**Three-axis linear pick-and-place robot for clean rooms**

**Who needs it**
- A rental firm hires out small assembly cells to electronics and optics makers.
- Each robot passes through many hands. Between hires it is wiped down, greased and sent out again.

**What it must do**
- Working space: 610 mm along, 205 mm across, 100 mm vertically
- Payload: 2 kg including the gripper
- Speed: 760, 800 and 300 mm/s in the same order; starts and stops at 0.2 g with full payload
- Placing: within ±0.2 mm at the gripper's mount, at full reach
- A raised load stays up when the power fails

**What it must fit**
- Guard: 1,100 × 650 mm in plan, 400 mm above the mounting face, loose cables not counted. Beside the riser there is free space to 150 mm below that face.
- Riser: M6 screws from below in two rows 70 mm apart, at 100 mm pitch; two 6 mm dowels, one in each row, 100 mm apart lengthwise
- Grippers: for an M10 × 1.25 male stud
- Suction line: R 1/4 fittings, 0.05 bar below the room
- Power: the firm's cabinets drive two 200 V servo axes. Anything more must run on 24 V, 2 A.
- Mass: at most 20 kg

**Environment and care**
- ISO 14644 class 5 at the work
- Greasing without taking an axis off
- Damaged cables changed without soldering

**Volume, cost and making**
- 500 robots a year
- Maker's cost: at most 3,500 euros, without the cabinet
- The maker is a machine shop that builds linear drives. No single tool may cost more than 15,000 euros.
- One fitter assembles each robot, without shims or scraping.

The designer's answer:

**1. Loads at the end of the arm**

The payload, the vertical unit and its carriage come to about 5.5 kg. The cross axis and its support add about 8 kg, so the long axis moves about 14 kg.
- Force at 0.2 g: 14 × 1.96 = 27 N, before friction and the screw's inertia.
- Roll moment on the long axis with the arm fully out: 9.81 × (5.5 × 0.355 + 8 × 0.2) = 35 N·m.

These masses are estimates, taken on the high side.

**2. One long slider and a free arm**

A gantry would hold the cross axis at both ends, but needs a second long slider. Even without a motor that adds about 5 kg, which takes the robot past 20 kg. I use one X slider and a Y slider held only at its motor end. The price is sag at the outer end.

Y stands on edge, so its 88 mm width resists the vertical load. Its carriage then faces sideways and takes the vertical unit on flat plates. An angle bracket 256 mm long joins Y to the X carriage. Its foot is 15 mm thick and its leg 12 mm.

**3. Screws for X and Y**

A belt on a pulley of 60 mm a turn gets only 2π × 0.19 / 0.06 = 20 N from a 0.19 N·m, 60 W servo. That is less than the 27 N needed, so without a reducer every start would run on overload torque. A 12 mm ball screw with 16 mm lead gives 75 N, or 64 N after losses, and 190 N at peak. At 3,000 rpm it runs 800 mm/s; a 10 mm lead would stop at 500.

X is held to 760 mm/s, or 2,850 rpm. With its carriage at the motor end, 715 mm of screw runs free between front bearing and nut, and whirling is near.

Two 8 × 22 × 7 angular contact bearings fix the screw at the motor end. A 626 bearing floats 1 mm each way at the front.

**4. A guide inside the base**

Two bought 15 mm rails have blocks 34 mm wide. With the 24 mm nut between them that makes 92 mm before any wall, and eight blocks per robot weigh on the cost aim. Instead, ground 100Cr6 rails lie in the base itself, and one circuit of 4 mm balls runs on each side. The whole slider is 88 mm wide.

The ball rows are 56.8 mm apart, so 35 N·m puts about 620 N on each, and the weight adds 70 N. Spread evenly over some 29 balls, that is 24 N a ball. Gothic raceways take load up, down and sideways, which lets the same slider lie flat as X and stand on edge as Y.

**5. Keeping the dirt in**

Bellows that fold to a fifth need about 150 mm at each end for a 610 mm stroke. X would grow to nearly 1,300 mm, against 1,100 allowed. A stainless strip 45 mm wide and 0.1 mm thick closes the 34 mm slot instead, held down by magnets. Rollers lift it 9.1 mm through the carriage.

At a bend radius of 20 mm its stress is 193,000 × 0.1 / 40.1 = 480 MPa, which hard 301 foil carries elastically. Each pass bends it both ways, so its fatigue life must still be worked out. Air is drawn from a port in each base.

**6. A rod for the vertical axis**

The X slider is 314 mm longer than its stroke. A third one like it would be 414 mm long, and 432 with end covers. Kept above the mounting face, it breaks the 400 mm limit, and the cabinet has no third servo output. A 45 mm square rod actuator does the job on 24 V.

- **Drive:** a NEMA 17 stepper turns an 8 mm screw with 10 mm lead, so 300 mm/s is 1,800 rpm. There it has 64 N left. Lifting at 0.2 g is estimated at 44 N with friction and inertia.
- **Holding:** 2.5 kg puts 24.5 × 0.01 / 2π = 0.04 N·m on the screw. The spring-applied brake holds 0.12 N·m.
- **Guiding:** a 22 mm stainless rod runs in a bronze bush. Its piston runs on tape in an oblong bore, which also stops it turning.
- **Play:** each guide has 0.03 mm. Fully out, the contacts are 51 mm apart and the stud's tip is 127 mm below the lower one. The tip can move 0.015 + 0.03 × 127 / 51 = ±0.09 mm.

**7. Cables and air**

No cable passes through a joint. The moving ones hang outside in loops, and the fitter sets their length for the full strokes. X's cable leaves through a gland; Y's cable and suction hose leave through a conduit fitting on a steel box. Motors, encoders and brake have keyed plugs, and the earth wires have screwed lugs.

**8. Making 500 a year**

- **Extrusions in 6063:** bases, side covers, carriages, end blocks, bracket, Z body and motor case. X and Y share their sections, and one end-block section gives both bearing housing and front support. Milling is left for the faces that align the robot and for local pockets and flats.
- **Rails:** milled, hardened and ground.
- **Moulded parts:** ABS end covers, motor cover and driver case; acetal return caps and guides. Eight caps per robot make 4,000 a year. No moulded piece is longer than 162 mm, which keeps the moulds small.
- **Sheet parts:** cable box, carriage covers, clamps, transport straps, strips and driver chassis are laser cut, and folded where needed, without press tools.
- **Milled 6061:** the vertical unit's two plates, flange, top bracket and cap, where a die would not pay.
- **Bought:** motors, encoders, brake, ball screws, bearings, couplings, ball chains and fittings.

**9. Assembly and service**

1. Lay the rails in each base and swage the lips over them.
2. Bond the carriage rails in a gauge; fit seals, return caps and balls; slide the carriage in with screw and nut.
3. Pin and screw down the bearing housing and tighten the lock nut. Run the carriage up to it and tighten the ball nut with a key through four passages. The nut thus settles on the screw's true axis.
4. Add front support, coupling, motor, encoder, side covers, rollers, strip and transport strap.
5. Bolt on bracket, Y, Z plate and Z unit. Dowels set each joint.

For greasing, take off a front cover and reach the guide nipples through the front support. The X and Y nuts have no nipple: undo the front strip clamp, lift the strip and grease the screw. Z's screw is greased through the plug in its body, with the rod run out. Changing the X strip means lifting off the arm, and the dowels bring it back.

**10. Check against the brief**

- **Working space:** met, 610 × 205 × 100 mm.
- **Payload at 0.2 g:** met by calculation; friction to be tested.
- **Speed:** Z meets 300 mm/s and Y can reach 800, both with no reserve. At 0.2 g, Y would need 326 mm to speed up and stop. To reach 800 mm/s within its 205 mm it must take 0.8² / 0.205 = 3.1 m/s², which asks 17 N of its 64 N, before friction and the screw's inertia. The buyer must say whether Y may exceed 0.2 g. X's critical speed must be worked out from the screw's root diameter, then 760 mm/s tested for whirling.
- **Placing ±0.2 mm:** to be tested. The rod's play takes ±0.09 mm. The ball nuts' backlash and the arm's sag come on top: the order for the screws must limit the backlash, and the sag must be calculated before release. Rolled C10 screws may be 0.21 mm out over 300 mm, so places must be taught, not calculated.
- **Raised load:** met. X and Y have no brakes and can coast, so the guard must stay locked until both have stopped. If the robot is tilted while carried, the arm, 14 − 2 = 12 kg without payload, could run onto a hand, so a 3 mm steel strap ties each carriage to its base. It slants 52 mm along and 39 mm up; with the robot on end, X's strap holds 12 × 9.81 × 65 / 52 = 147 N. Before carrying, set both carriages at the start of their strokes and screw the straps to them. For work, each strap is turned down and screwed along its base.
- **Guard:** met, 977 × 553 mm and 333 mm high. The separate 24 V driver is 35 mm wide and fits in the 97 mm left beside the robot. The rod reaches 92 mm below the mounting face.
- **Riser and stud:** met, with M6 rows 70 mm apart at 100 mm pitch, 6 mm dowel holes 100 mm apart lengthwise and an M10 × 1.25 stud. The supplied nut and washer fill 16 of the stud's 18 mm, so a gripper takes their place.
- **Suction line:** met for the fittings. X's port takes R 1/4. Y's suction leaves by an 8 mm hose, which alone would take no R 1/4 fitting, so the hose ends in a push-in union to Rp 1/4, the same as in the cable box, with its lock nut. The 0.05 bar isn't shown: it puts 0.005 × 34 = 0.17 N on each millimetre of strip, whose dip and leakage are still to be calculated.
- **Power:** met by estimate, 1.6 of the 2 A at 24 V.
- **Mass:** met by estimate. The budget is 15.5 kg, but the pieces add up to about 17.7 kg, of 20 allowed.
- **Class 5:** to be tested. Z has a breather for a 6 mm tube but no suction line of its own; a tube to the suction must be added.
- **Greasing and cable changes:** met.
- **Cost and tool price:** not costed; parts, dies and moulds must be priced before release. Shared sections, the built-in guide and the stepper serve them.
- **One fitter, no shims:** to be tested. Dowels and milled faces serve it.

Two weak spots remain. At each suction port only 1.1 mm of metal separates the thread from the rail's relief; its stress under a tightened taper fitting has yet to be calculated. There are no limit switches: axes home against end buffers, and a full-speed hit on X brings ½ × 14 × 0.76² = 4 J, which must be tested.

design.py (build123d, millimetres) builds the pieces and their assembly, and ends with product, the parts list, where each made piece names the folder of its shop programs. Part 1 of 4:

FILE: design.py
"""Three-axis clean-room pick-and-place robot: two sealed ball screw sliders, a rod actuator and its 24 V driver."""
import math
from collections import namedtuple

from build123d import *


FRONT, REAR, LEFT, RIGHT, DOWN, UP = (-1, 0, 0), (1, 0, 0), (0, -1, 0), (0, 1, 0), (0, 0, -1), (0, 0, 1)
SIDES = (-1, 1)
PITCH = {2.5: 0.45, 3: 0.5, 4: 0.7, 5: 0.8, 6: 1}
LEAD_IN = 0.4
PIN_PRESS = 0.02  # each dowel is pressed into one undersize hole; the other is H7
SLOT_SLACK = 1  # the second dowel of a pair sits in a slot, so much longer than wide
PILOT_PLAY = 0.04  # off the size of each pilot spigot
CLAMP_GAP = 0.3  # under a bearing's cap or keeper, so that its screws clamp the outer rings

# ---- Slider section, shared by X and Y: x runs toward the motor, z from the underside of the base
HALF, HEIGHT = 44, 50
SEAM_Z, LIP_Z, COVER_WALL, COVER_UNDER = 25.5, 36, 2.5, 47
T_SLOT_Z, T_MOUTH, T_CAVITY, T_LIP, T_DEPTH = 10.5, 4.3, 7.3, 1.5, 5  # T-slot for M4 nuts, ISO 4032
SIDE_SCREW_Z, SIDE_SCREW_END = 31, 17
END_SCREWS = [(side * y, z) for side in SIDES for y, z in ((33, 10), (38, 30))]
PORT_D, PORT_PITCH, PORT_FLAT = 13.16, 1.337, (44, 21)  # Rp 1/4, for taper threads with sealing tape
PORT_Z = 10  # the thread stays clear of the rail's ledge, and the elbow's hexagon of the bed
STRIP_W, STRIP_T = 45, 0.1
STRIP_Z = HEIGHT - STRIP_T
CLAMP_L, CLAMP_T, CLAMP_SCREW_Y = 23, 2, 13
FLOOR, CHANNEL, SLOT = 6, 29, 17  # floor, half channel and half slot
FLOOR_PAD, GUTTER = 26.5, 0.5  # half the milled floor, and the gutter on each side of it
MAGNET_Y, MAGNET_W, MAGNET_T = 20.2, 3, 1.2
MOUNT_Y, MOUNT_PITCH, MOUNT_FIRST = 35, 100, 62  # two rows of M6 under the base
STRAP_W, STRAP_T, STRAP_X, STRAP_Z = 11, 3, (-13, 52), (19.5, 58.5)  # transport strap: its screws in the base, from the carriage's middle; heights of the threads in base and carriage

# ---- Ball guide
BALL_D, TRACK_Y, TRACK_Z, RETURN_Y, RETURN_D = 4, 28.4, 22.5, 19.4, 4.4
RACE_R, RACE_FLANK = 0.52 * BALL_D, BALL_D / 2 + 0.01  # a Gothic arch: each of its arcs meets the ball at 45 degrees
RACE_OFFSET = (RACE_R - RACE_FLANK) / math.sqrt(2)
RELIEF_WIDE, RAIL_GROOVE, CARRIAGE_RAIL_GROOVE = 1.5, 3.4, 2.4  # the groove in the arch's root, deep from the ball's centre
RACE_FUNNEL = 5.4  # leads the balls in at each end of a raceway
RAIL_H, RAIL_T, RAIL_BEVEL, CARRIAGE_RAIL_T, GLUE_GAP = 9, 5.5, 1, 4, 0.05
RAIL_LAND, RAIL_RELIEF, LIP_RIB = 5.6, 0.3, 1.1  # the milled land behind each base rail, the relief round it, and the rib that is swaged over the rail
SEAL_Y, SEAL_Z, SEAL_BULB, SEAL_T, SEAL_DROP = 25.6, 31, 2.4, 1.2, 1.7
CAP_WALL, CAP_PLATE, CAP_HALF, CAP_SCREW_Z, CAP_PLAY = 1.8, 2.5, 11, 7.5, 0.4
CAP_PEG_D, CAP_PEG_L, CAP_PEG_Y, CAP_PEG_Z, GUIDE_SEAT = 2, 2, 16.9, 4.2, 1
CAP_LEAN = 3  # of the cap's face toward the base rail: its mould shuts on that slope in the window
GATE_ROOM = (2.2, 0.7, 1.4)  # in the cap, at each end of the guide, for the vestige of its gate: wide, deep, high
PICK_UP = [(-0.5, 1.55), (0.6, 1.55), (1.6, 0.55), (3.2, 0.55)]  # half the tongue's section from the ball's centre; it clears arch and groove by 0.2
NIPPLE_Y, NIPPLE_Z, GREASE_X = 19.4, 38, -50

# ---- Carriage, about its middle
CARRIAGE_L, SHEET_T = 154, 0.8
TABLE_END, TABLE_UNDER, TABLE_Z, PAD_Z = 75.5, 51, 66.2, 69
PAD_X, PAD_Y, TABLE_BOLT, TABLE_PIN_X = (18, 46), 30.5, 35, 25  # four M6 on a 70 square, two 5 H7
LID_SCREWS = [(a * 9, b * 36) for a in SIDES for b in SIDES]
BLOCK_END, BLOCK_HALF, BLOCK_UNDER, BLOCK_TOP, NECK = 62, 27.8, 7, 44, 15.5
WAY_HALF, BRIDGE_END, BRIDGE_Z, WELL_Z = 23.5, 34, 58, 49  # the strip's way through the carriage
ROLLER_D, ROLLER_BORE, ROLLER_L, AXLE_D, AXLE_L, NOTCH_W, NOTCH_END = 8, 4.3, 46, 4, 55, 4.2, 28.6
CREST_X, CREST_Z, PRESS_X, PRESS_Z = 40, 55, 69, HEIGHT + ROLLER_D / 2
SPRING_D, SPRING_WIRE, SPRING_Y, SPRING_FREE = 4, 0.4, 25.8, 12
BAR_W, BAR_L, BAR_T, BAR_SCREW_Y = 9, 78, 3, 34.5  # the bar that takes the springs
SPRING_Z = PRESS_Z + AXLE_D / 2
SPRING_L = TABLE_Z - BAR_T - SPRING_Z
SPACER = (3, 10)  # pressed into the bar, it carries a spring and limits the roller's lift
STRIP_BEND_R, STRIP_BEND = 20, 28
STRIP_RISE = CREST_Z + ROLLER_D / 2 - STRIP_Z

# ---- Screw drive, measured from the motor end of the base
AXIS_Z, SCREW_D, LEAD = 26.5, 12, 16
NUT_D, NUT_L, NUT_FLANGE, NUT_FLANGE_W, NUT_FLANGE_T, SCREW_WAY = 24, 36, 38, 25, 6, 20
NUT_SEAT, KEY_WAY = NUT_D + 0.4, 4  # the nut is tightened last, run up to the fixed bearings, by a key through four ways in their housing
NUT_SCREWS = [(a * 7, AXIS_Z + b * 14) for a in SIDES for b in SIDES]
HOUSING_X, HOUSING_L, HOUSING_WING, HOUSING_BORE = -120, 55, 36, 14
FIXED_BEARING, FRONT_BEARING = (8, 22, 7), (6, 19, 6)
BEARING_CAP_D, BEARING_CAP_T, BEARING_CAP_SPIGOT, BEARING_CAP_SCREW = 38, 5, 1, 11
BUFFER_D, BUFFER_BORE, BUFFER_L, BUFFER_SEAT, BUFFER_SEAT_D = 25, 15, 15, 3, 25.2
SUPPORT_L, FRONT_BUFFER_X, FRONT_FLOAT = 31, 30, 1  # the front bearing floats each way in its seat
FRONT_BEARING_X = FRONT_BUFFER_X - FRONT_FLOAT - FRONT_BEARING[2]
HOLD_Y, HOLD_SEAT_Z, HOUSING_HOLDS, HOUSING_PIN_X, SUPPORT_HOLDS = 23, 25.6, (6, 30), 18, (7, 24)
COUPLING_X, COUPLING_D, COUPLING_L = -100, 20, 19
SERVO_W, SERVO_L, SERVO_SPIGOT, SERVO_SHAFT, SERVO_SHAFT_L, SERVO_PCD = 40, 44, 30, 8, 25, 46  # 40 mm servo flange
SERVO_X = HOUSING_X + HOUSING_L
SERVO_SCREWS = [(a * SERVO_PCD / 2 ** 1.5, b * SERVO_PCD / 2 ** 1.5) for a in SIDES for b in SIDES]
ENCODER_D, ENCODER_L, ENCODER_SCREW_Y = 38, 12, 14
REAR_CLAMP_X, SOCKET_Y, SOCKET_Z = -96.5, 6.5, 52
HOUSING_EARTH, BASE_EARTH = (-80, 11, STRIP_Z), (-40, -36.5, LIP_Z)  # thread and pad of each are masked for anodising
LUG_T, LUG_L, LUG_Z = 0.8, 12, 1.7

# ---- Covers of the sliders
SHELL, DRAFT = 2.5, 1.5
FRONT_COVER_T, FRONT_COVER_DOME, REAR_COVER_T, REAR_COVER_DOME = 7, 2.5, 9, 1.5
GLAND_D, GLAND_Z, GLAND_SEAT = 16, 24, 24
HOOD_L, HOOD_H, HOOD_LEAN, HOOD_SCREW_X, HOOD_SCREW_Y = 128, 20, (6, 4, 4.5), -106, 30  # lean: front, rear, sides
HOOD_X = REAR_COVER_T - HOOD_L
BOX_W, BOX_H, BOX_T = 86, 83, 1.5
CONDUIT_AT, CONDUIT_THREAD = (-49, 91), 42.2  # NPT 1 1/4
BULKHEAD_AT, BULKHEAD_THREAD = (-92, 70), 16

# ---- The two sliders and the bracket between them
Slider = namedtuple("Slider", "name length carriage middle_screw port range frame")
X_CARRIAGE, Y_BACK, Y_FRONT, Y_HEIGHT = 108, 101, -468, 135
X = Slider("X", 924, X_CARRIAGE, 450, 408, (0, 610), Plane.XY)
Y = Slider("Y", 532, 121, 266, 221, (0, 205), Plane((Y_BACK, Y_FRONT, Y_HEIGHT), x_dir=RIGHT, z_dir=REAR))
SLIDERS = (X, Y)
BRACKET_Y, BRACKET_TOE, BRACKET_FOOT, BRACKET_LEG, BRACKET_CROWN = (-212, 44), 157, 15, 12, 16
BRACKET_HEEL, BRACKET_HEEL_T = 64, 10

# ---- Z plates: x from the back of the plate, y from the middle of the Y carriage, z from the Y screw
PLATE_T, PLATE_Y, PLATE_Z = 8, (-45, 41), (-67, 180)
MOUNT_PLATE_Y, MOUNT_PLATE_Z, MOUNT_GROOVE_Z = (-45, 27), (-102, 73), -8
MOUNT_SCREWS = [(y, z) for y in (-38, 20) for z in (57, -56)] + [(20, 8)]
MOUNT_SINK, BODY_BOLT_SINK = 5, 4.3
MOUNT_PIN_Z = (-58, 62)
DATUM_PIN_Z, SPARE_HOLES = (3, -69), [(y, z) for y in (-20, 20) for z in (168, 130)]
ROD_Y = -7.5

# ---- Z actuator, about the rod's axis
BODY_W, BODY_Z, BODY_L, BODY_MOUNT_Y, BODY_MOUNT_Z = 45, 62, 158, 18, (22, 124)
BODY_PORTS = {"elbow": (11, 136), "plug": (0, 131), "screw": (0, 112)}
RIB_X = (-13, -11, -9, -7, -5)
FLANGE_T, FLANGE_FRONT, FLANGE_HALF, FLANGE_HOLES = 16, 24.5, 32, [(x, s * 27.5) for x in (-16.5, 19) for s in SIDES]
FLANGE_RELIEF = 0.2  # between the flange and the mount plate: only its pilot locates it
CASE_X, CASE_HALF, CASE_L, Z_BRACKET_T = (-23.5, 32.5), 24.6, 77, 8
CASE_ROOM = (-22, 30.5, 22)  # back, front, half width
CASE_SCREWS = [(x, s * 20) for x in (-20, 27) for s in SIDES]
Z_CAP_T, Z_CAP_BAND, BOOT_X, BOOT_FOOT, BOOT_H, BOOT_CABLE_Y, Z_CABLE_D = 4, 14.5, -8, (15, 24), 22, 4, 7
ROD_D, ROD_BORE, ROD_L, ROD_THREAD, ROD_PLUG_THREAD = 22, 16.1, 154, 20, 17
ROD_END_T, ROD_END_FLATS, STUD_D, STUD_L = 8, 19, 10, 18  # M10 x 1.25
Z_RANGE, Z_LEAD = (0, 100), 10
Z_SCREW_D, OVERRUN = 8, 1  # the overrun lies between each end of the stroke and its buffer
BORE_SIZE, BORE_R, PISTON_T, PISTON_PLAY = (30, 37), 8, 14, 0.3
TAPE_T, TAPE_W, ROD_PLAY = 1.5, 10, 0.03  # the piston's guide tape has the same play in the bore as the rod in its bush
PILOT_L, NOSE_L, NOSE_RELIEF = 4, 22, 0.5  # flange and bracket have a pilot in the bore; the bracket's goes on as a nose for the bearings
BODY_SCREWS = [(a * 18.5, b * 8.5) for a in SIDES for b in SIDES]
Z_NUT_D, Z_NUT_L, Z_NUT_FLANGE_T, Z_NUT_SCREW_Y = 15, 18, 4, 14
BUSH_D, BUSH_HEAD_D, BUSH_HEAD_T, WIPER_CORD = 26, 30, 11, 1.5
Z_BEARING, KEEPER_T, KEEPER_SCREWS, Z_BUFFER_T = (6, 15, 5), 3, [(9.5, 11.5), (-9.5, -11.5)], 2
Z_SPACER, Z_COUPLING_Z, Z_COUPLING_D, Z_COUPLING_L = (8.5, 6.1, 2), -6, 16, 23
TOWER_X, TOWER_HALF, TOWER_H, TOWER_BORE, SPIGOT_H = (-15, 30), 16, 20, 20, 2
MOTOR_PLATE_T, MOTOR_PLATE_PILOT, MOTOR_PLATE_SINK, MOTOR_PLATE_SCREWS = 6, 26, 4, [(26, side * 12) for side in SIDES]
STEPPER_W, STEPPER_L, STEPPER_PILOT, STEPPER_SHAFT, STEPPER_SHAFT_L = 42, 38, 22, 5, 20  # NEMA 17
STEPPER_HOLES, STEPPER_THREAD_L = 31, 4.5  # NEMA 17: four blind M3 in its front
BRAKE_D, BRAKE_L, Z_ENCODER_L, BRAKE_SCREW_Y = 32, 9, 6, 13
Z_BRACKET_Z = BODY_Z + BODY_L
KEEPER_Z = Z_BRACKET_Z - NOSE_L - KEEPER_T
PISTON_Z = KEEPER_Z - Z_BUFFER_T - OVERRUN - Z_NUT_FLANGE_T - PISTON_T
Z_CAP_Z = Z_BRACKET_Z + Z_BRACKET_T + CASE_L

# ---- Driver: x along the case, z up from its back
DRIVER_AT, DRIVER_TURN = (384, -248), 115
DRIVER_ASIDE = 350
DRIVER_L, DRIVER_W, DRIVER_H, DRIVER_WALL, DRIVER_DRAFT, DRIVER_PANEL = 162, 33.4, 68, 2, 1, 0.8
TAB_L, TAB_HOLES, CHASSIS_T = 178.5, 170.5, 1
VENT_Z, VENT_SIZE, SHORT_VENT = [9.5 + 4 * k for k in range(13)], (14, 1.7), 4.5
END_RECESS, KNOCK_OUT, KNOCK_OUT_Y, KNOCK_OUT_GAP = (22, 62, 0.7), (6.5, 12), -2.8, 1.4  # recess: width, height, depth
TONGUE_W, TONGUE_Z, TONGUE_TIP, TONGUE_ROOT, TONGUE_PLAY = 16, 6, 15.6, 9.5, 0.4
WALL_X, WALL_Y, WALL_H, STANDOFF_L = (30, 76), 12, 54, 4  # the chassis walls that carry the board
BOARD_L, BOARD_H, BOARD_T, BOARD_Z = 155, 56.5, 1.6, 9
BOARD_HOLES = [(s * 70, y) for s in SIDES for y in (5, 38)]
SHIELD_LEGS, SHIELD_HOLE = [(-6.75, 5.5), (0, 4.7), (6.75, 5.5)], 2.3  # of the mini-DIN socket: across, and behind its face
BOARD_FACE = WALL_Y - STANDOFF_L - BOARD_T
Panel = namedtuple("Panel", "x length height depth")  # on the driver's face: middle along the case, length, height over the board, depth behind the face
PANEL = {"Status lamps": Panel(-73, 4.5, 13, 12.5), "Ribbon header": Panel(-47, 41, 9, 14), "Port switch": Panel(-20, 7.5, 6, 10), "Serial socket": Panel(-3, 14, 13, 13),
         "Encoder header": Panel(16, 18, 6, 9.6), "Brake switch": Panel(30, 4, 6, 12.5), "Motor header": Panel(40, 11, 16, 13), "Power header": Panel(62.5, 29, 8, 9.2)}


# ---------------------------------------------------------------- features
Holes = namedtuple("Holes", "name kind d depth into points pitch", defaults=(None,))
Pocket = namedtuple("Pocket", "name x y z r into", defaults=(DOWN,))
Slot = namedtuple("Slot", "name d depth into point toward")


def at(point, direction=UP):
    """The place at a point whose z axis has that direction."""
    return Plane(point, z_dir=direction).location


def span(a, b):
    return (min(a, b), max(a, b))


def about(middle, size):
    return (middle - size / 2, middle + size / 2)


def symmetric(half):
    """A whole outline from its right half."""
    return half + [(-x, *rest) for x, *rest in reversed(half)]


def rectangle(x, y, r=0):
    return [(x[0], y[0], r), (x[1], y[0], r), (x[1], y[1], r), (x[0], y[1], r)]


def outline(corners, plane=Plane.XY):
    """A sketch through corners (x, y) or (x, y, radius)."""
    with BuildSketch() as sketch:
        Polygon(*[c[:2] for c in corners], align=None)
        for x, y, *r in corners:
            if r and r[0]:
                fillet(sketch.vertices().sort_by_distance((x, y, 0))[0], r[0])
    return plane * sketch.sketch


def block(x, y, z, mode=Mode.ADD):
    with Locations((min(x), min(y), min(z))):
        Box(*(abs(b - a) for a, b in (x, y, z)), align=Align.MIN, mode=mode)


def rod(d, start, end, place=Location(), mode=Mode.ADD):
    with Locations(place * Pos(0, 0, (start + end) / 2)):
        Cylinder(d / 2, abs(end - start), mode=mode)


def turned(profile, place=Location(), mode=Mode.ADD):
    """A body of revolution about z through (diameter, z)."""
    add(place * Solid.revolve(Face(Wire.make_polygon([(d / 2, 0, z) for d, z in profile])), 360, Axis.Z), mode=mode)


def hexagon(flats, start, end, place=Location(), mode=Mode.ADD, sides=6):
    with BuildSketch(Plane(place).offset(start)) as sketch:
        RegularPolygon(flats / 2, sides, major_radius=False)
    extrude(sketch.sketch, end - start, mode=mode)


def pilot(holes):
    """Diameter and depth of the tap drill."""
    pitch = holes.pitch or PITCH[holes.d]
    return round((holes.d - pitch) * 20) / 20, holes.depth + 2.5 * pitch


def drill(*groups):
    """Kinds: drill, flat (a counterbore), sink (90 degrees), tap, and ream or bore, which have a lead-in."""
    for h in groups:
        profile = [(h.d, 0), (h.d, h.depth)]
        if h.kind == "tap":
            profile += [(pilot(h)[0], h.depth), pilot(h)]
        elif h.kind in ("ream", "bore"):
            profile = [(h.d + 2 * LEAD_IN, 0), (h.d, LEAD_IN), (h.d, h.depth)]
        elif h.kind == "sink":
            profile = [(h.d, 0), (h.d - 2 * h.depth, h.depth)]
        tool = Solid.revolve(Face(Wire.make_polygon([(0, 0, 0), *[(d / 2, 0, z) for d, z in profile], (0, 0, profile[-1][1])])), 360, Axis.Z)
        add([at(p, h.into) * tool for p in h.points], mode=Mode.SUBTRACT)


def mill(*pockets):
    for p in pockets:
        k = [abs(v) for v in p.into].index(1)
        a, b, c = [(p.x, p.y, p.z)[(k + i) % 3] for i in (1, 2, 0)]
        plane = (Plane.YZ, Plane.ZX, Plane.XY)[k].offset(c[0])
        r = min(p.r, (a[1] - a[0]) / 2 - 0.005, (b[1] - b[0]) / 2 - 0.005)
        extrude(outline(rectangle(a, b, r), plane), c[1] - c[0], dir=plane.z_dir, mode=Mode.SUBTRACT)


def dowel_slot(s):
    """H7 across and long toward the other dowel, with a lead-in: it stops the turn, whatever the distance of the two."""
    for width, depth, taper in ((s.d, s.depth, 0), (s.d + 2 * LEAD_IN, LEAD_IN, 45)):
        with BuildSketch(Plane(s.point, x_dir=Vector(s.toward) - Vector(s.point), z_dir=s.into)) as sketch:
            SlotOverall(width + SLOT_SLACK, width)
        extrude(sketch.sketch, depth, taper=taper, mode=Mode.SUBTRACT)


def bent(start, heading, steps, t):
    """The section of a sheet whose right-hand face runs from start: a step is a length, or (angle, inner radius)."""
    here, way, faces = Vector(*start), Vector(1, 0).rotate(Axis.Z, heading), ([], [])
    for step in steps:
        left = way.rotate(Axis.Z, 90)
        if isinstance(step, tuple):
            angle, r = step
            centre = here + left * (r + t if angle > 0 else -r)
            for edges, p in zip(faces, (here, here + left * t)):
                edges.append(Edge.make_three_point_arc(*[centre + (p - centre).rotate(Axis.Z, angle * f) for f in (0, 0.5, 1)]))
            here, way = centre + (here - centre).rotate(Axis.Z, angle), way.rotate(Axis.Z, angle)
        else:
            for edges, p in zip(faces, (here, here + left * t)):
                edges.append(Edge.make_line(p, p + way * step))
            here += way * step
    ends = [Edge.make_line(faces[0][k] @ f, faces[1][k] @ f) for k, f in ((0, 0), (-1, 1))]
    return Face(Wire(faces[0] + faces[1] + ends))


# ---------------------------------------------------------------- slider: base, rails and covers
def base_outline(stock=0, swaged=True):
    """stock: what the die leaves on the underside, the floor, and the ledge and land of each rail. Until it is swaged, the lip over the rail is a rib."""
    rail, mouth, cavity = about(TRACK_Z, RAIL_H), about(T_SLOT_Z, T_MOUTH), about(T_SLOT_Z, T_CAVITY)
    land, back, relief = about(TRACK_Z, RAIL_LAND), CHANNEL + RAIL_T - stock, CHANNEL + RAIL_T + RAIL_RELIEF
    roof, lip, ledge_end = rail[1] + RAIL_RELIEF, RAIL_BEVEL + RAIL_RELIEF, CHANNEL + RAIL_T - 1.2
    rib = CHANNEL - lip ** 2 / 2 / LIP_RIB
    return symmetric([
        (HALF - 1 - stock, -stock), (HALF, 1), (HALF, mouth[0]), (HALF - T_LIP, mouth[0]), (HALF - T_LIP, cavity[0]), (HALF - T_DEPTH, cavity[0], 0.5),
        (HALF - T_DEPTH, cavity[1], 0.5), (HALF - T_LIP, cavity[1]), (HALF - T_LIP, mouth[1]), (HALF, mouth[1]),
        (HALF, SEAM_Z - 0.6), (HALF - 0.6, SEAM_Z), (HALF - COVER_WALL, SEAM_Z), (HALF - COVER_WALL, LIP_Z, 0.5), (CHANNEL, LIP_Z, 0.5),
        (CHANNEL, SEAL_Z + 1.6), (CHANNEL + 2.6, SEAL_Z - 0.4, 0.8), (CHANNEL, roof + LIP_RIB),  # groove for the swaging roller and the lip seal
        *([(CHANNEL, roof - lip), (CHANNEL + lip, roof)] if swaged else [(rib, roof + LIP_RIB), (rib, roof)]),
        (relief, roof), (relief, land[1]), (back, land[1]), (back, land[0]), (relief, land[0]), (relief, rail[0] - RAIL_RELIEF),
        (ledge_end, rail[0] - RAIL_RELIEF), (ledge_end, rail[0] + stock), (CHANNEL, rail[0] + stock),
        (CHANNEL, FLOOR - GUTTER, 0.5), (FLOOR_PAD, FLOOR - GUTTER), (FLOOR_PAD, FLOOR + stock)])


def side_screws(s):
    return (SIDE_SCREW_END, s.middle_screw, s.length - SIDE_SCREW_END)


def mount_rows(s):
    return [s.length - x for x in range(MOUNT_FIRST, s.length - 40, MOUNT_PITCH)]


def mount_pins(s):
    return [(mount_rows(s)[k] - MOUNT_PITCH / 2, side * MOUNT_Y) for k, side in enumerate(SIDES)]


def base_flats(s):
    return [Pocket("port flat", about(s.port, PORT_FLAT[0]), span(side * HALF, side * (HALF - T_DEPTH)), (-7, PORT_FLAT[1]), 6, (0, -side, 0))
            for side in SIDES]


def base_holes(s):
    housing = s.length + HOUSING_X
    holds = [*SUPPORT_HOLDS, *(housing + x for x in HOUSING_HOLDS)]
    holes = [
        Holes("mounting", "tap", 6, 11, UP, [(x, side * MOUNT_Y, 0) for side in SIDES for x in mount_rows(s)]),
        Holes("mounting pins", "ream", 6, 9, UP, [(x, y, 0) for x, y in mount_pins(s)]),
        Holes("end blocks", "tap", 4, FLOOR + 1.5, UP, [(x, side * HOLD_Y, 0) for x in holds for side in SIDES]),
        Holes("housing pins", "ream", 4 - PIN_PRESS, FLOOR + 1, UP, [(housing + HOUSING_PIN_X, side * HOLD_Y, 0) for side in SIDES]),
        Holes("earth", "tap", 3, 6.2, DOWN, [(s.length + BASE_EARTH[0], *BASE_EARTH[1:])]),
        Holes("transport strap", "tap", 4, 5.5, LEFT, [(s.carriage + x, HALF, STRAP_Z[0]) for x in STRAP_X])]
    for side in SIDES:
        holes += [
            Holes("side cover", "tap", 3, 6.5, (0, -side, 0), [(x, side * (HALF - COVER_WALL), SIDE_SCREW_Z) for x in side_screws(s)]),
            Holes("suction port", "tap", PORT_D, 13, (0, -side, 0), [(s.port, side * (HALF - T_DEPTH), PORT_Z)], PORT_PITCH)]
    return holes + [Holes("end cover", "tap", 3, 9, into, [(x, y, z) for y, z in END_SCREWS]) for x, into in ((0, REAR), (s.length, FRONT))]


def slider_base(s, swaged=True):
    with BuildPart() as base:
        extrude(outline(base_outline(swaged=swaged), Plane.YZ), s.length, dir=REAR)
        mill(*base_flats(s))
        drill(*base_holes(s))
    return base.part


def make_x_base():
    return slider_base(X)


def make_y_base():
    return slider_base(Y)


RAIL_FACE = TRACK_Y - CHANNEL


def race_funnels(length):
    return Holes("lead-in", "sink", RACE_FUNNEL, RACE_FUNNEL / 2 - 0.05, DOWN, [(x, 0, RAIL_FACE) for x in (0, length)])


def guide_rail(length, thickness, bevel, groove):
    """The raceway looks up; the ball's centre lies on the x axis."""
    with BuildPart() as rail:
        block((0, length), about(0, RAIL_H), (RAIL_FACE - thickness, RAIL_FACE))
        if bevel:
            chamfer(rail.edges().filter_by(Axis.X).group_by(Axis.Z)[-1], bevel)
        with BuildSketch(Plane.YZ):
            for side, mode in zip(SIDES, (Mode.ADD, Mode.INTERSECT)):
                with Locations((side * RACE_OFFSET, RACE_OFFSET)):
                    Circle(RACE_R, mode=mode)
            Rectangle(RELIEF_WIDE, groove, align=(Align.CENTER, Align.MAX))
        extrude(amount=length, mode=Mode.SUBTRACT)
        drill(race_funnels(length))
    return rail.part


def make_x_rail():
    return guide_rail(X.length, RAIL_T, RAIL_BEVEL, RAIL_GROOVE)


def make_y_rail():
    return guide_rail(Y.length, RAIL_T, RAIL_BEVEL, RAIL_GROOVE)


def side_cover_outline(side):
    magnet, rebate = about(MAGNET_Y, MAGNET_W + 0.2), ROLLER_L / 2 + 0.7
    magnet_floor = STRIP_Z - MAGNET_T - GLUE_GAP
    corners = [
        (HALF - 0.5, SEAM_Z), (HALF, SEAM_Z + 0.5), (HALF, HEIGHT - 0.8, 1.5), (HALF - 9, HEIGHT), (rebate, HEIGHT), (rebate, STRIP_Z),
        (magnet[1], STRIP_Z), (magnet[1], magnet_floor), (magnet[0], magnet_floor), (magnet[0], STRIP_Z), (SLOT, STRIP_Z),
        (SLOT, COVER_UNDER, 0.5), (HALF - COVER_WALL, COVER_UNDER, 1.5), (HALF - COVER_WALL, SEAM_Z)]
    return [(side * y, *rest) for y, *rest in corners]


def side_cover_holes(s, side):
    return [Holes("screws", "drill", 3.4, COVER_WALL + 0.5, (0, -side, 0), [(x, side * HALF, SIDE_SCREW_Z) for x in side_screws(s)]),
            Holes("motor cover screw", "drill", 4.5, HEIGHT - COVER_UNDER + 0.5, DOWN, [(s.length + HOOD_SCREW_X, side * HOOD_SCREW_Y, HEIGHT)])]


def side_cover(s, side):
    with BuildPart() as cover:
        extrude(outline(side_cover_outline(side), Plane.YZ), s.length, dir=REAR)
        drill(*side_cover_holes(s, side))
    return cover.part


def make_x_left_cover():
    return side_cover(X, -1)


def make_x_right_cover():
    return side_cover(X, 1)


def make_y_left_cover():
    return side_cover(Y, -1)


def make_y_right_cover():
    return side_cover(Y, 1)


def clamp_places(s):
    return (CLAMP_L / 2, s.length + REAR_CLAMP_X)


def strip_steps(s):
    """Flat on the magnets, up over the crest rollers and down again. The hump is elastic and runs with the carriage."""
    turn, sweep = math.radians(STRIP_BEND), 2 * STRIP_BEND_R + STRIP_T
    slope = (STRIP_RISE - sweep * (1 - math.cos(turn))) / math.sin(turn)
    crest = 2 * (PRESS_X - sweep * math.sin(turn) - slope * math.cos(turn))
    up, down = (STRIP_BEND, STRIP_BEND_R), (-STRIP_BEND, STRIP_BEND_R)
    return [s.carriage - PRESS_X, up, slope, down, crest, down, slope, up, clamp_places(s)[1] + CLAMP_L / 2 - s.carriage - PRESS_X]


def sealing_strip(s):
    with BuildPart() as strip:
        extrude(Plane.XZ * bent((0, 0), 0, strip_steps(s), STRIP_T), STRIP_W / 2, both=True)
        drill(Holes("clamp screws", "drill", 4.5, 1, DOWN, [(x, side * CLAMP_SCREW_Y, STRIP_T) for x in clamp_places(s) for side in SIDES]))
    return strip.part


def make_x_strip():
    return sealing_strip(X)


def make_y_strip():
    return sealing_strip(Y)


CLAMP_OUTLINE = rectangle(about(0, CLAMP_L), about(0, STRIP_W - 1), 1)
CLAMP_HOLES = Holes("screws", "drill", 4.5, CLAMP_T, DOWN, [(0, side * CLAMP_SCREW_Y, CLAMP_T) for side in SIDES])


def make_strip_clamp():
    with BuildPart() as clamp:
        extrude(outline(CLAMP_OUTLINE), CLAMP_T)
        drill(CLAMP_HOLES)
    return clamp.part


STRAP_L = STRAP_X[1] - STRAP_X[0]
STRAP_OUTLINE = rectangle(about(0, STRAP_L + STRAP_W), about(0, STRAP_W), 4)
STRAP_HOLES = Holes("screws", "drill", 4.5, STRAP_T, DOWN, [(side * STRAP_L / 2, 0, STRAP_T) for side in SIDES])


def make_transport_strap():
    """Drawn as in work, along the base. For transport it turns about its rear screw, up to the thread in the carriage's side."""
    with BuildPart() as strap:
        extrude(outline(STRAP_OUTLINE), STRAP_T)
        drill(STRAP_HOLES)
    return strap.part


# ---------------------------------------------------------------- slider: carriage
RAIL_SEAT_Y, RAIL_SEAT_H = BLOCK_HALF - CARRIAGE_RAIL_T - GLUE_GAP, RAIL_H + 2 * GLUE_GAP


def carriage_outline(stock=0):
    """stock: what the die leaves on the underside, in the rails' seats and on the pads."""
    rail, back = about(TRACK_Z, RAIL_SEAT_H - 2 * stock), RAIL_SEAT_Y + stock
    throat, bulb = about(SEAL_Z, SEAL_T), about(SEAL_Z, SEAL_BULB)
    return symmetric([
        (BLOCK_HALF - 1.5 - stock, BLOCK_UNDER - stock), (BLOCK_HALF, BLOCK_UNDER + 1.5), (BLOCK_HALF, rail[0]), (back, rail[0]), (back, rail[1]), (BLOCK_HALF, rail[1]),
        (BLOCK_HALF, throat[0]), (SEAL_Y + SEAL_BULB / 2, throat[0]), (SEAL_Y + SEAL_BULB / 2, bulb[0], 0.5), (SEAL_Y - SEAL_BULB / 2, bulb[0], 1),
        (SEAL_Y - SEAL_BULB / 2, bulb[1], 1), (SEAL_Y + SEAL_BULB / 2, bulb[1], 0.5), (SEAL_Y + SEAL_BULB / 2, throat[1]), (BLOCK_HALF, throat[1]),
        (BLOCK_HALF, BLOCK_TOP, 1), (NECK, BLOCK_TOP, 1.5), (NECK, TABLE_UNDER, 0.8), (HALF, TABLE_UNDER, 0.5), (HALF, PAD_Z + stock),
        (PAD_Y, PAD_Z + stock), (PAD_Y, TABLE_Z), (WAY_HALF, TABLE_Z), (WAY_HALF, BRIDGE_Z, 0.5)])


CARRIAGE_VOIDS = [(0, AXIS_Z, SCREW_WAY), *[(side * RETURN_Y, TRACK_Z, RETURN_D) for side in SIDES]]
CARRIAGE_ENDS = [Pocket("block end", span(end * BLOCK_END, end * (TABLE_END + 10)), about(0, 2 * HALF), (BLOCK_UNDER, TABLE_UNDER), 0, UP) for end in SIDES]
CARRIAGE_STEPS = [Pocket("between the pads", x, span(side * (PAD_Y - 5), side * (HALF + 5)), (TABLE_Z, PAD_Z), 0)
                  for side in SIDES for x in ((-TABLE_END - 6, -PAD_X[1]), (-PAD_X[0], PAD_X[0]), (PAD_X[1], TABLE_END + 6))]
CARRIAGE_WELLS = [Pocket("roller well", span(end * BRIDGE_END, end * (TABLE_END + 5)), about(0, 2 * WAY_HALF), (WELL_Z, TABLE_Z), 3.2) for end in SIDES]
ROLLERS = [(end * x, z) for x, z in ((CREST_X, CREST_Z), (PRESS_X, PRESS_Z)) for end in SIDES]
CARRIAGE_NOTCHES = [Pocket("axle notch", about(x, NOTCH_W), span(side * (WAY_HALF - 4), side * NOTCH_END), (z - AXLE_D / 2, TABLE_Z), NOTCH_W / 2)
                    for x, z in ROLLERS for side in SIDES]
CARRIAGE_RECESSES = [Pocket("recess for the spring bar", about(end * PRESS_X, BAR_W + 0.4), about(0, BAR_L + 0.4), (TABLE_Z - BAR_T, TABLE_Z), 3.2) for end in SIDES]
BAR_SCREWS = [(end * PRESS_X, side * BAR_SCREW_Y) for end in SIDES for side in SIDES]
TABLE_BOLTS = [(a * TABLE_BOLT, b * TABLE_BOLT) for a in SIDES for b in SIDES]
TABLE_PINS = [(side * TABLE_PIN_X, side * TABLE_BOLT) for side in SIDES]
CAP_SCREWS = [(side * RETURN_Y, TRACK_Z + up * CAP_SCREW_Z) for side in SIDES for up in SIDES]
CAP_PEGS = [(side * CAP_PEG_Y, TRACK_Z + up * CAP_PEG_Z) for side in SIDES for up in SIDES]
NIPPLES = [(-BLOCK_END, side * NIPPLE_Y, NIPPLE_Z) for side in SIDES]
CARRIAGE_HOLES = [
    Holes("table", "tap", 6, 12, DOWN, [(x, y, PAD_Z) for x, y in TABLE_BOLTS]),
    Holes("table pins", "ream", 5 - PIN_PRESS, 8, DOWN, [(x, y, PAD_Z) for x, y in TABLE_PINS]),
    Holes("cover", "tap", 3, 7, DOWN, [(x, y, TABLE_Z) for x, y in LID_SCREWS]),
    Holes("transport strap", "tap", 4, 5.5, LEFT, [(0, HALF, STRAP_Z[1])]),
    Holes("spring bar", "tap", 3, 6.5, DOWN, [(x, y, TABLE_Z - BAR_T) for x, y in BAR_SCREWS]),
    Holes("grease way", "drill", 3.3, BLOCK_TOP - TRACK_Z, DOWN, [(GREASE_X, side * RETURN_Y, BLOCK_TOP) for side in SIDES]),
    Holes("grease way plug", "tap", 4, 4, DOWN, [(GREASE_X, side * RETURN_Y, BLOCK_TOP) for side in SIDES]),
    Holes("grease nipple", "tap", 4, 5.2, REAR, NIPPLES), Holes("nipple passage", "drill", 2.5, BLOCK_END + GREASE_X + 1, REAR, NIPPLES),
    Holes("nut seat", "bore", NUT_SEAT, NUT_L + 2, FRONT, [(BLOCK_END, 0, AXIS_Z)]),
    Holes("nut", "tap", 3, 8, FRONT, [(BLOCK_END, y, z) for y, z in NUT_SCREWS]),
    *[Holes(name, kind, d, depth, (-end, 0, 0), [(end * BLOCK_END, y, z) for y, z in places]) for end in SIDES for name, kind, d, depth, places in (
        ("return cap", "tap", 2.5, 6.5, CAP_SCREWS), ("pegs of the return cap", "drill", CAP_PEG_D, CAP_PEG_L + 1, CAP_PEGS),
        ("mouth of the return bore", "sink", RETURN_D + 0.6, 0.3, [(side * RETURN_Y, TRACK_Z) for side in SIDES]))]]


def make_carriage():
    with BuildPart() as carriage:
        extrude(outline(carriage_outline(), Plane.YZ), TABLE_END, both=True)
        for y, z, d in CARRIAGE_VOIDS:
            rod(d, -TABLE_END, TABLE_END, at((0, y, z), REAR), Mode.SUBTRACT)
        mill(*CARRIAGE_ENDS, *CARRIAGE_STEPS, *CARRIAGE_WELLS, *CARRIAGE_RECESSES, *CARRIAGE_NOTCHES)
        drill(*CARRIAGE_HOLES)
    return carriage.part


def make_carriage_rail():
    return guide_rail(2 * BLOCK_END, CARRIAGE_RAIL_T, 0, CARRIAGE_RAIL_GROOVE)


TURN_Y, TURN_R = (TRACK_Y + RETURN_Y) / 2, (TRACK_Y - RETURN_Y) / 2
GUIDE_R, GUIDE_L = TURN_R - RETURN_D / 2, RETURN_D + 2 * GUIDE_SEAT
ROOM_R, CAP_FACE = TURN_R + RETURN_D / 2, CHANNEL - CAP_PLAY - TURN_Y
CAP_R = ROOM_R + CAP_WALL


def half_round(r, width, taper=0):
    """About the y axis, above z = 0."""
    with BuildPart() as half:
        rod(2 * r, -width / 2 - 1, width / 2 + 1, at((0, 0, 0), RIGHT))
        extrude(outline(rectangle(about(0, 3 * r), about(0, width))), r + 1, taper=taper, mode=Mode.INTERSECT)
    return half.part


def make_return_guide():
    """The inner wall of the turn; its ends sit in the cap's cheeks."""
    return half_round(GUIDE_R, GUIDE_L)


def return_cap_room():
    """The half-round room in which the balls turn, with the seats of the guide. x runs outward from the turn's centre, z away from the carriage."""
    with BuildPart() as room:
        add([half_round(ROOM_R, RETURN_D, 0.5), half_round(GUIDE_R + 0.02, GUIDE_L + 0.1)])
        block(about(0, GATE_ROOM[0]), about(0, GUIDE_L + 2 * GATE_ROOM[1]), (0, GATE_ROOM[2]))
    return room.part


def return_cap_outside():
    """What lies beyond the cap's leaning face."""
    top = CAP_FACE - CAP_R * math.tan(math.radians(CAP_LEAN))
    with BuildPart() as outside:
        extrude(outline([(CAP_FACE, 0), (CAP_R, 0), (CAP_R, CAP_R), (top, CAP_R)], Plane.XZ), CAP_HALF, both=True)
    return outside.part


def make_return_cap():
    """The outer wall of the turn runs on as a tongue into the groove of the base rail, and lifts the balls out of it at a tangent."""
    with BuildPart() as tongue:
        extrude(outline([(TURN_R + x, -y) for x, y in PICK_UP] + [(TURN_R + x, y) for x, y in reversed(PICK_UP)]), CAP_R + 1, taper=0.5)
        rod(2 * CAP_R, -CAP_HALF, CAP_HALF, at((0, 0, 0), RIGHT), Mode.INTERSECT)
    with BuildPart() as cap:
        add(half_round(CAP_R, RETURN_D + 2 * CAP_WALL, 1))
        extrude(outline(rectangle((-CAP_R, CAP_FACE), about(0, 2 * CAP_HALF), 2)), CAP_PLATE, taper=1)
        add(return_cap_outside(), mode=Mode.SUBTRACT)
        add(tongue.part)
        add(return_cap_room(), mode=Mode.SUBTRACT)
        drill(Holes("screws", "drill", 2.9, CAP_PLATE, UP, [(RETURN_Y - TURN_Y, up * CAP_SCREW_Z, 0) for up in SIDES]))
        for up in SIDES:
            peg = CAP_PEG_D - PILOT_PLAY
            turned([(0, 0), (peg, 0), (peg, 0.4 - CAP_PEG_L), (peg - 0.5, -CAP_PEG_L), (0, -CAP_PEG_L)], Pos(CAP_PEG_Y - TURN_Y, up * CAP_PEG_Z))
    return cap.part


def lip_seal_outline():
    """Its lip presses on the lower flank of the groove in the base."""
    bulb, t, tip = SEAL_BULB / 2, SEAL_T / 2, CHANNEL + 1.2 - SEAL_Y
    return [(-bulb, -bulb, 1), (bulb, -bulb, 0.5), (bulb, -t), (tip - 1.4, -t), (tip - 0.4, -t - SEAL_DROP), (tip + 0.3, 0.7 - t - SEAL_DROP),
            (tip - 0.9, t), (bulb, t), (bulb, bulb, 0.5), (-bulb, bulb, 1)]


def make_lip_seal():
    with BuildPart() as seal:
        extrude(outline(lip_seal_outline(), Plane.YZ), BLOCK_END, both=True)
    return seal.part


def tube(d, bore, length):
    with BuildPart() as ring:
        rod(d, 0, length)
        rod(bore, 0, length, mode=Mode.SUBTRACT)
    return ring.part


def make_roller():
    return tube(ROLLER_D, ROLLER_BORE, ROLLER_L)


def make_roller_spring():
    return tube(SPRING_D, SPRING_D - 2 * SPRING_WIRE, SPRING_L)


BAR_OUTLINE = rectangle(about(0, BAR_W), about(0, BAR_L), 3)
BAR_HOLES = [Holes(name, kind, d, depth, DOWN, [(0, side * y, BAR_T) for side in SIDES]) for name, kind, d, depth, y in (
    ("spacers", "ream", SPACER[0] - PIN_PRESS, BAR_T + 1, SPRING_Y), ("screws", "drill", 3.4, BAR_T + 0.5, BAR_SCREW_Y), ("screws", "sink", 6.9, 1.8, BAR_SCREW_Y))]


def make_spring_bar():
    with BuildPart() as bar:
        extrude(outline(BAR_OUTLINE), BAR_T)
        drill(*BAR_HOLES)
    return bar.part


LID_FLAT, LID_SKIRT = CARRIAGE_L - 4 * SHEET_T, TABLE_Z - SHEET_T - TABLE_UNDER
LID_NOTCH_X, LID_NOTCH_Y = (PAD_X[0] - 0.4, PAD_X[1] + 0.4), PAD_Y - 0.4


def make_carriage_cover():
    """The underside of its top is z = 0."""
    steps = [LID_SKIRT, (-90, SHEET_T), LID_FLAT, (-90, SHEET_T), LID_SKIRT]
    with BuildPart() as cover:
        extrude(Plane.XZ * bent((SHEET_T - CARRIAGE_L / 2, TABLE_UNDER - TABLE_Z), 90, steps, SHEET_T), HALF, both=True)
        for end in SIDES:
            for side in SIDES:
                block([end * x for x in LID_NOTCH_X], (side * LID_NOTCH_Y, side * HALF), (0, SHEET_T), Mode.SUBTRACT)
        drill(Holes("screws", "drill", 3.4, SHEET_T, UP, [(x, y, 0) for x, y in LID_SCREWS]))
    return cover.part


# ---------------------------------------------------------------- slider: ends of the screw
END_BLOCK_VOIDS = [(0, AXIS_Z, HOUSING_BORE), *[(y, z, KEY_WAY) for y, z in NUT_SCREWS]]


def end_block_outline(stock=0):
    """One extrusion gives the bearing housing and the front support. stock: what the die leaves on its underside."""
    side, tongue = CHANNEL - 0.2, SLOT - 0.5
    return symmetric([(side - 1.5 - stock, FLOOR - stock), (side, FLOOR + 1.5), (side, LIP_Z + 0.5, 0.5), (HOUSING_WING, LIP_Z + 0.5, 1),
                      (HOUSING_WING, COVER_UNDER, 1), (tongue, COVER_UNDER), (tongue, STRIP_Z)])


def hold_down(places, name="hold-down", kind="drill", d=4.5):
    points = [(x, side * HOLD_Y) for x in places for side in SIDES]
    return [Holes(name, "flat", 7.5, COVER_UNDER - HOLD_SEAT_Z, DOWN, [(x, y, COVER_UNDER) for x, y in points]),
            Holes(name, kind, d, HOLD_SEAT_Z - FLOOR + 0.5, DOWN, [(x, y, HOLD_SEAT_Z) for x, y in points])]


def clamp_threads(x):
    return Holes("strip clamp", "tap", 4, 7, DOWN, [(x, side * CLAMP_SCREW_Y, STRIP_Z) for side in SIDES])


BEARING_CAP_SCREWS = [(a * BEARING_CAP_SCREW, b * BEARING_CAP_SCREW) for a in SIDES for b in SIDES]
HOUSING_SEAT = BEARING_CAP_SPIGOT + 2 * FIXED_BEARING[2]
HOUSING_WINDOW = Pocket("coupling window", (COUPLING_X - HOUSING_X - 0.5, COUPLING_X - HOUSING_X + COUPLING_L), about(0, 12), (AXIS_Z + 9, STRIP_Z), 4)
HOUSING_HOLES = [
    Holes("bearing seat", "bore", FIXED_BEARING[1], HOUSING_SEAT, REAR, [(0, 0, AXIS_Z)]),
    Holes("bearing cap", "tap", 3, 8, REAR, [(0, y, AXIS_Z + z) for y, z in BEARING_CAP_SCREWS]),
    Holes("shoulder", "flat", 19, HOUSING_SEAT + 3, REAR, [(0, 0, AXIS_Z)]),
    Holes("coupling room", "flat", 25, HOUSING_L - HOUSING_SEAT - 2, FRONT, [(HOUSING_L, 0, AXIS_Z)]),
    Holes("motor spigot", "bore", SERVO_SPIGOT, 3, FRONT, [(HOUSING_L, 0, AXIS_Z)]),
    Holes("motor", "tap", 4, 8.5, FRONT, [(HOUSING_L, y, AXIS_Z + z) for y, z in SERVO_SCREWS]),
    *hold_down(HOUSING_HOLDS), *hold_down([HOUSING_PIN_X], "pins", "ream", 4), clamp_threads(REAR_CLAMP_X - HOUSING_X),
    Holes("earth", "tap", 3, 6.2, DOWN, [(HOUSING_EARTH[0] - HOUSING_X, *HOUSING_EARTH[1:])]),
    Holes("motor cover", "tap", 4, 7.3, DOWN, [(HOOD_SCREW_X - HOUSING_X, side * HOOD_SCREW_Y, COVER_UNDER) for side in SIDES])]

SUPPORT_HOLES = [
    Holes("buffer seat", "flat", BUFFER_SEAT_D, SUPPORT_L - FRONT_BUFFER_X, FRONT, [(SUPPORT_L, 0, AXIS_Z)]),
    Holes("bearing seat", "bore", FRONT_BEARING[1], FRONT_BEARING[2] + 2 * FRONT_FLOAT, FRONT, [(FRONT_BUFFER_X, 0, AXIS_Z)]),
    Holes("way for the grease gun", "drill", 8, SUPPORT_L + 0.5, FRONT, [(SUPPORT_L, y, z) for _, y, z in NIPPLES]),
    *hold_down(SUPPORT_HOLDS), clamp_threads(CLAMP_L / 2)]


def end_block(length, holes, pockets=()):
    with BuildPart() as end:
        extrude(outline(end_block_outline(), Plane.YZ), length, dir=REAR)
        for y, z, d in END_BLOCK_VOIDS:
            rod(d, 0, length, at((0, y, z), REAR), Mode.SUBTRACT)
        drill(*holes)
        mill(*pockets)
    return end.part


def make_bearing_housing():
    return end_block(HOUSING_L, HOUSING_HOLES, [HOUSING_WINDOW])


def make_front_support():
    return end_block(SUPPORT_L, SUPPORT_HOLES)


BEARING_CAP_BORE, BEARING_CAP_NOSE = 18, FIXED_BEARING[1] - 0.1
BEARING_CAP_HOLES = [Holes("screws", "drill", 3.4, BEARING_CAP_T + 0.5, DOWN, [(x, y, BEARING_CAP_T) for x, y in BEARING_CAP_SCREWS]),
                     Holes("ways for the key", "drill", KEY_WAY, BEARING_CAP_T + 0.5, DOWN, [(z - AXIS_Z, y, BEARING_CAP_T) for y, z in NUT_SCREWS])]


def make_bearing_cap():
    """Its spigot presses on the outer rings; its other face takes the buffer."""
    top, seat = BEARING_CAP_T, BEARING_CAP_T - BUFFER_SEAT
    with BuildPart() as cap:
        turned([(BEARING_CAP_BORE, -BEARING_CAP_SPIGOT), (BEARING_CAP_NOSE, -BEARING_CAP_SPIGOT), (BEARING_CAP_NOSE, CLAMP_GAP), (BEARING_CAP_D, CLAMP_GAP),
                (BEARING_CAP_D, top), (BUFFER_SEAT_D, top), (BUFFER_SEAT_D, seat), (BEARING_CAP_BORE, seat)])
        drill(*BEARING_CAP_HOLES)
    return cap.part


def make_buffer():
    return tube(BUFFER_D, BUFFER_BORE, BUFFER_L)


# ---------------------------------------------------------------- slider: moulded covers and cable box
def dome_radius(dome):
    return (HALF ** 2 + dome ** 2) / (2 * dome)


def end_cover_body(depth, corner, edge, dome, wall=0):
    """Lies on z = 0 as on the end of the base: x across, y up the slider. With wall: the room inside."""
    with BuildPart() as body:
        extrude(outline(rectangle(about(0, 2 * (HALF - wall)), (wall, HEIGHT - wall), max(corner - wall, 1))), depth + dome - wall, taper=DRAFT)
        r = dome_radius(dome)
        rod(2 * (r - wall), -1, HEIGHT + 1, Plane((0, 0, depth + dome - r - 0.1), x_dir=DOWN, z_dir=RIGHT).location, Mode.INTERSECT)
        fillet(body.faces().sort_by(Axis.Z)[-1].edges(), max(edge - wall, 0.8))
    return body.part


END_SCREW_SEAT = 4


def end_cover_room(shape, gland=False):
    with BuildPart() as room:
        add(end_cover_body(wall=SHELL, **shape))
        if gland:
            rod(GLAND_SEAT, 0, REAR_COVER_T - SHELL, Pos(0, GLAND_Z))
        for x, y in END_SCREWS:
            side = math.copysign(1, x)
            with Locations((x, y, 0)):
                Cone(4.4, 4.8, 12, align=(Align.CENTER, Align.CENTER, Align.MIN), mode=Mode.SUBTRACT)
            extrude(outline(rectangle(span(x, side * HALF), about(y, 1.6 if abs(x) < 35 else 8))), 12, taper=-1, mode=Mode.SUBTRACT)
    return room.part


def end_cover(shape, gland=False):
    with BuildPart() as cover:
        add(end_cover_body(**shape))
        add(end_cover_room(shape, gland), mode=Mode.SUBTRACT)
        for x, y in END_SCREWS:
            turned([(0, 0), (3.4, 0), (3.6, END_SCREW_SEAT), (6.2, END_SCREW_SEAT), (6.6, 12), (0, 12)], Pos(x, y), Mode.SUBTRACT)
        if gland:
            rod(GLAND_SEAT - 2, REAR_COVER_T - 1, REAR_COVER_T, Pos(0, GLAND_Z))
            rod(GLAND_D + 0.3, 0, REAR_COVER_T, Pos(0, GLAND_Z), Mode.SUBTRACT)
    return cover.part


FRONT_COVER = dict(depth=FRONT_COVER_T, corner=3, edge=1.5, dome=FRONT_COVER_DOME)
REAR_COVER = dict(depth=REAR_COVER_T - REAR_COVER_DOME, corner=3, edge=2.2, dome=REAR_COVER_DOME)


def make_front_cover():
    return end_cover(FRONT_COVER)


def make_rear_cover():
    return end_cover(REAR_COVER, gland=True)


HOOD_SCREW_SEAT = HOOD_H - 4.2


def motor_cover_section(z, wall):
    """Its rear edge follows the dome of the rear cover."""
    (front, rear, sides), r = [wall + lean * z / HOOD_H for lean in HOOD_LEAN], dome_radius(REAR_COVER_DOME)
    with BuildSketch() as section:
        add(outline(rectangle((HOOD_X + front, 2 * REAR_COVER_T), about(0, 2 * (HALF - sides)))))
        with Locations(Pos(REAR_COVER_T - r, 0) * Rot(0, 0, 180)):
            Circle(r - rear, mode=Mode.INTERSECT)
        fillet(section.vertices(), 6 - 0.6 * wall)
    return Plane.XY.offset(z) * section.sketch


def motor_cover_body(wall=0):
    """x from the motor end of the base, z from the top of the side covers."""
    with BuildPart() as body:
        loft([motor_cover_section(z, wall) for z in (0, HOOD_H - wall)], ruled=True)
        fillet(body.faces().sort_by(Axis.Z)[-1].edges(), 3.6 - wall)
    return body.part


def motor_cover_room():
    with BuildPart() as room:
        add(motor_cover_body(SHELL))
        for side in SIDES:
            turned([(0, 0), (8.6, 0), (9.2, HOOD_SCREW_SEAT - 3), (12, HOOD_SCREW_SEAT - 1.5), (12.4, HOOD_H), (0, HOOD_H)],
                   Pos(HOOD_SCREW_X, side * HOOD_SCREW_Y), Mode.SUBTRACT)
    return room.part


def make_motor_cover():
    with BuildPart() as cover:
        add(motor_cover_body())
        add(motor_cover_room(), mode=Mode.SUBTRACT)
        for side in SIDES:
            turned([(0, 0), (4.4, 0), (4.8, HOOD_SCREW_SEAT), (8, HOOD_SCREW_SEAT), (8.3, HOOD_H), (0, HOOD_H)],
                   Pos(HOOD_SCREW_X, side * HOOD_SCREW_Y), Mode.SUBTRACT)
    return cover.part


BOX_MIDDLE = HOOD_X + HOOD_L / 2
BOX_FLAT, BOX_WALL, BOX_RELIEF = (HOOD_L - 4 * BOX_T, BOX_W - 4 * BOX_T), BOX_H - 2 * BOX_T, 0.5
BOX_WALL_W = (HOOD_L, BOX_W - 2 * BOX_T - 0.4)
BOX_SCREWS = [(HOOD_SCREW_X - BOX_MIDDLE, side * HOOD_SCREW_Y) for side in SIDES]
BOX_PORTS = [(x - BOX_MIDDLE, z - HEIGHT, d + 0.4) for (x, z), d in ((CONDUIT_AT, CONDUIT_THREAD), (BULKHEAD_AT, BULKHEAD_THREAD))]


def make_cable_box():
    """A folded pan over the Y motor; its rim is z = 0."""
    with BuildPart() as box:
        for plane, across, along in ((Plane.XZ, *BOX_FLAT), (Plane.YZ, *BOX_FLAT[::-1])):
            steps = [BOX_WALL, (-90, BOX_T), across, (-90, BOX_T), BOX_WALL]
            extrude(plane * bent((-across / 2 - BOX_T, 0), 90, steps, BOX_T), along / 2, both=True)
        for side in SIDES:
            block(about(0, BOX_WALL_W[0]), (side * BOX_W / 2, side * (BOX_W / 2 - BOX_T)), (0, BOX_WALL - BOX_RELIEF))
            block((side * HOOD_L / 2, side * (HOOD_L / 2 - BOX_T)), about(0, BOX_WALL_W[1]), (0, BOX_WALL - BOX_RELIEF))
        drill(Holes("screws", "drill", 4.5, BOX_T, DOWN, [(x, y, BOX_H) for x, y in BOX_SCREWS]),
              *[Holes("fitting", "drill", d, BOX_T, LEFT, [(x, BOX_W / 2, z)]) for x, z, d in BOX_PORTS])
    return box.part


# ---------------------------------------------------------------- bracket and Z plates
BRACKET_PAD_Z = BRACKET_FOOT + 4.5  # the milled face for the Y slider begins above the fillet


def bracket_outline(stock=0):
    """(x, z) from the middle of the X carriage's pads. stock: what the die leaves on the two faces that are milled square."""
    face, toe, heel, top = Y_BACK - X_CARRIAGE, BRACKET_TOE - X_CARRIAGE, BRACKET_HEEL - X_CARRIAGE, Y_HEIGHT + HALF - PAD_Z
    pad = [(face, BRACKET_PAD_Z), (face + stock, BRACKET_PAD_Z + stock)] if stock else []
    return [(heel, -stock), (toe, -stock), (toe, BRACKET_FOOT, 5), (face, BRACKET_FOOT, 4), *pad, (face + stock, top), (face - BRACKET_CROWN, top, 0.8),
            (face - BRACKET_CROWN, top - 2, 0.8), (face - BRACKET_LEG, top - 3, 0.5), (face - BRACKET_LEG, BRACKET_HEEL_T, 4), (heel, BRACKET_HEEL_T, 1.5)]


BRACKET_BOLTS = [(Y_FRONT + x, Y_HEIGHT - PAD_Z + side * MOUNT_Y) for x in mount_rows(Y)[:3] for side in SIDES]
BRACKET_PINS = [(Y_FRONT + x, Y_HEIGHT - PAD_Z + y) for x, y in mount_pins(Y)]
BRACKET_FACE = Y_BACK - X_CARRIAGE
BRACKET_HOLES = [
    Holes("carriage bolts", "drill", 6.6, BRACKET_FOOT + 0.5, UP, [(x, y, 0) for x, y in TABLE_BOLTS]),
    Holes("carriage pin", "ream", 5, 7, UP, [(*TABLE_PINS[1], 0)]),
    Holes("way for the screwdriver", "drill", 8, BRACKET_FOOT + 0.5, UP, [(BRACKET_FACE + SIDE_SCREW_Z, Y_FRONT + Y.middle_screw, 0)]),
    Holes("slider bolts", "drill", 6.6, BRACKET_LEG + 0.5, FRONT, [(BRACKET_FACE, y, z) for y, z in BRACKET_BOLTS]),
    Holes("slider pins", "ream", 6 - PIN_PRESS, 8, FRONT, [(BRACKET_FACE, y, z) for y, z in BRACKET_PINS])]
BRACKET_SLOT = Slot("slot for the carriage pin", 5, 5.5, UP, *[(x, y, 0) for x, y in TABLE_PINS])
BRACKET_POCKETS = [Pocket("pocket", (BRACKET_FACE - 5, BRACKET_FACE), about(y, MOUNT_PITCH - 18), about(Y_HEIGHT - PAD_Z, 48), 10, FRONT) for y, _ in BRACKET_PINS]


def make_bracket():
    with BuildPart() as bracket:
        extrude(outline(bracket_outline(), Plane.XZ.offset(-BRACKET_Y[0])), BRACKET_Y[1] - BRACKET_Y[0], dir=RIGHT)
        mill(*BRACKET_POCKETS)
        drill(*BRACKET_HOLES)
        dowel_slot(BRACKET_SLOT)
    return bracket.part


# The plates lie as the Y carriage does: x along the Y slider, y upward, z out of the carriage.
PLATE_OUTLINE, MOUNT_PLATE_OUTLINE = rectangle(PLATE_Y, PLATE_Z), rectangle(MOUNT_PLATE_Y, MOUNT_PLATE_Z)
DATUM_PINS = [(ROD_Y - BODY_W / 2 - 1.5, z) for z in DATUM_PIN_Z]
MOUNT_PINS = [(ROD_Y, z) for z in MOUNT_PIN_Z]
BODY_BOLTS = [(ROD_Y + side * BODY_MOUNT_Y, BODY_Z + z - Y_HEIGHT) for side in SIDES for z in BODY_MOUNT_Z]
PLATE_HOLES = [
    Holes("carriage bolts", "drill", 6.6, PLATE_T + 0.5, DOWN, [(x, y, PLATE_T) for x, y in TABLE_BOLTS]),
    Holes("carriage pin", "ream", 5, PLATE_T + 1, DOWN, [(*TABLE_PINS[1], PLATE_T)]),
    Holes("mount plate", "tap", 5, PLATE_T + 2, DOWN, [(x, y, PLATE_T) for x, y in MOUNT_SCREWS]),
    Holes("mount plate pins", "ream", 4 - PIN_PRESS, PLATE_T + 1, DOWN, [(x, y, PLATE_T) for x, y in MOUNT_PINS]),
    Holes("spare", "tap", 4, PLATE_T + 1.5, DOWN, [(x, y, PLATE_T) for x, y in SPARE_HOLES])]
PLATE_SLOT = Slot("slot for the carriage pin", 5, PLATE_T + 0.3, DOWN, *[(x, y, PLATE_T) for x, y in TABLE_PINS])
MOUNT_PLATE_SLOT = Slot("slot for the mount plate pin", 4, 5.5, UP, *[(x, y, 0) for x, y in MOUNT_PINS[::-1]])
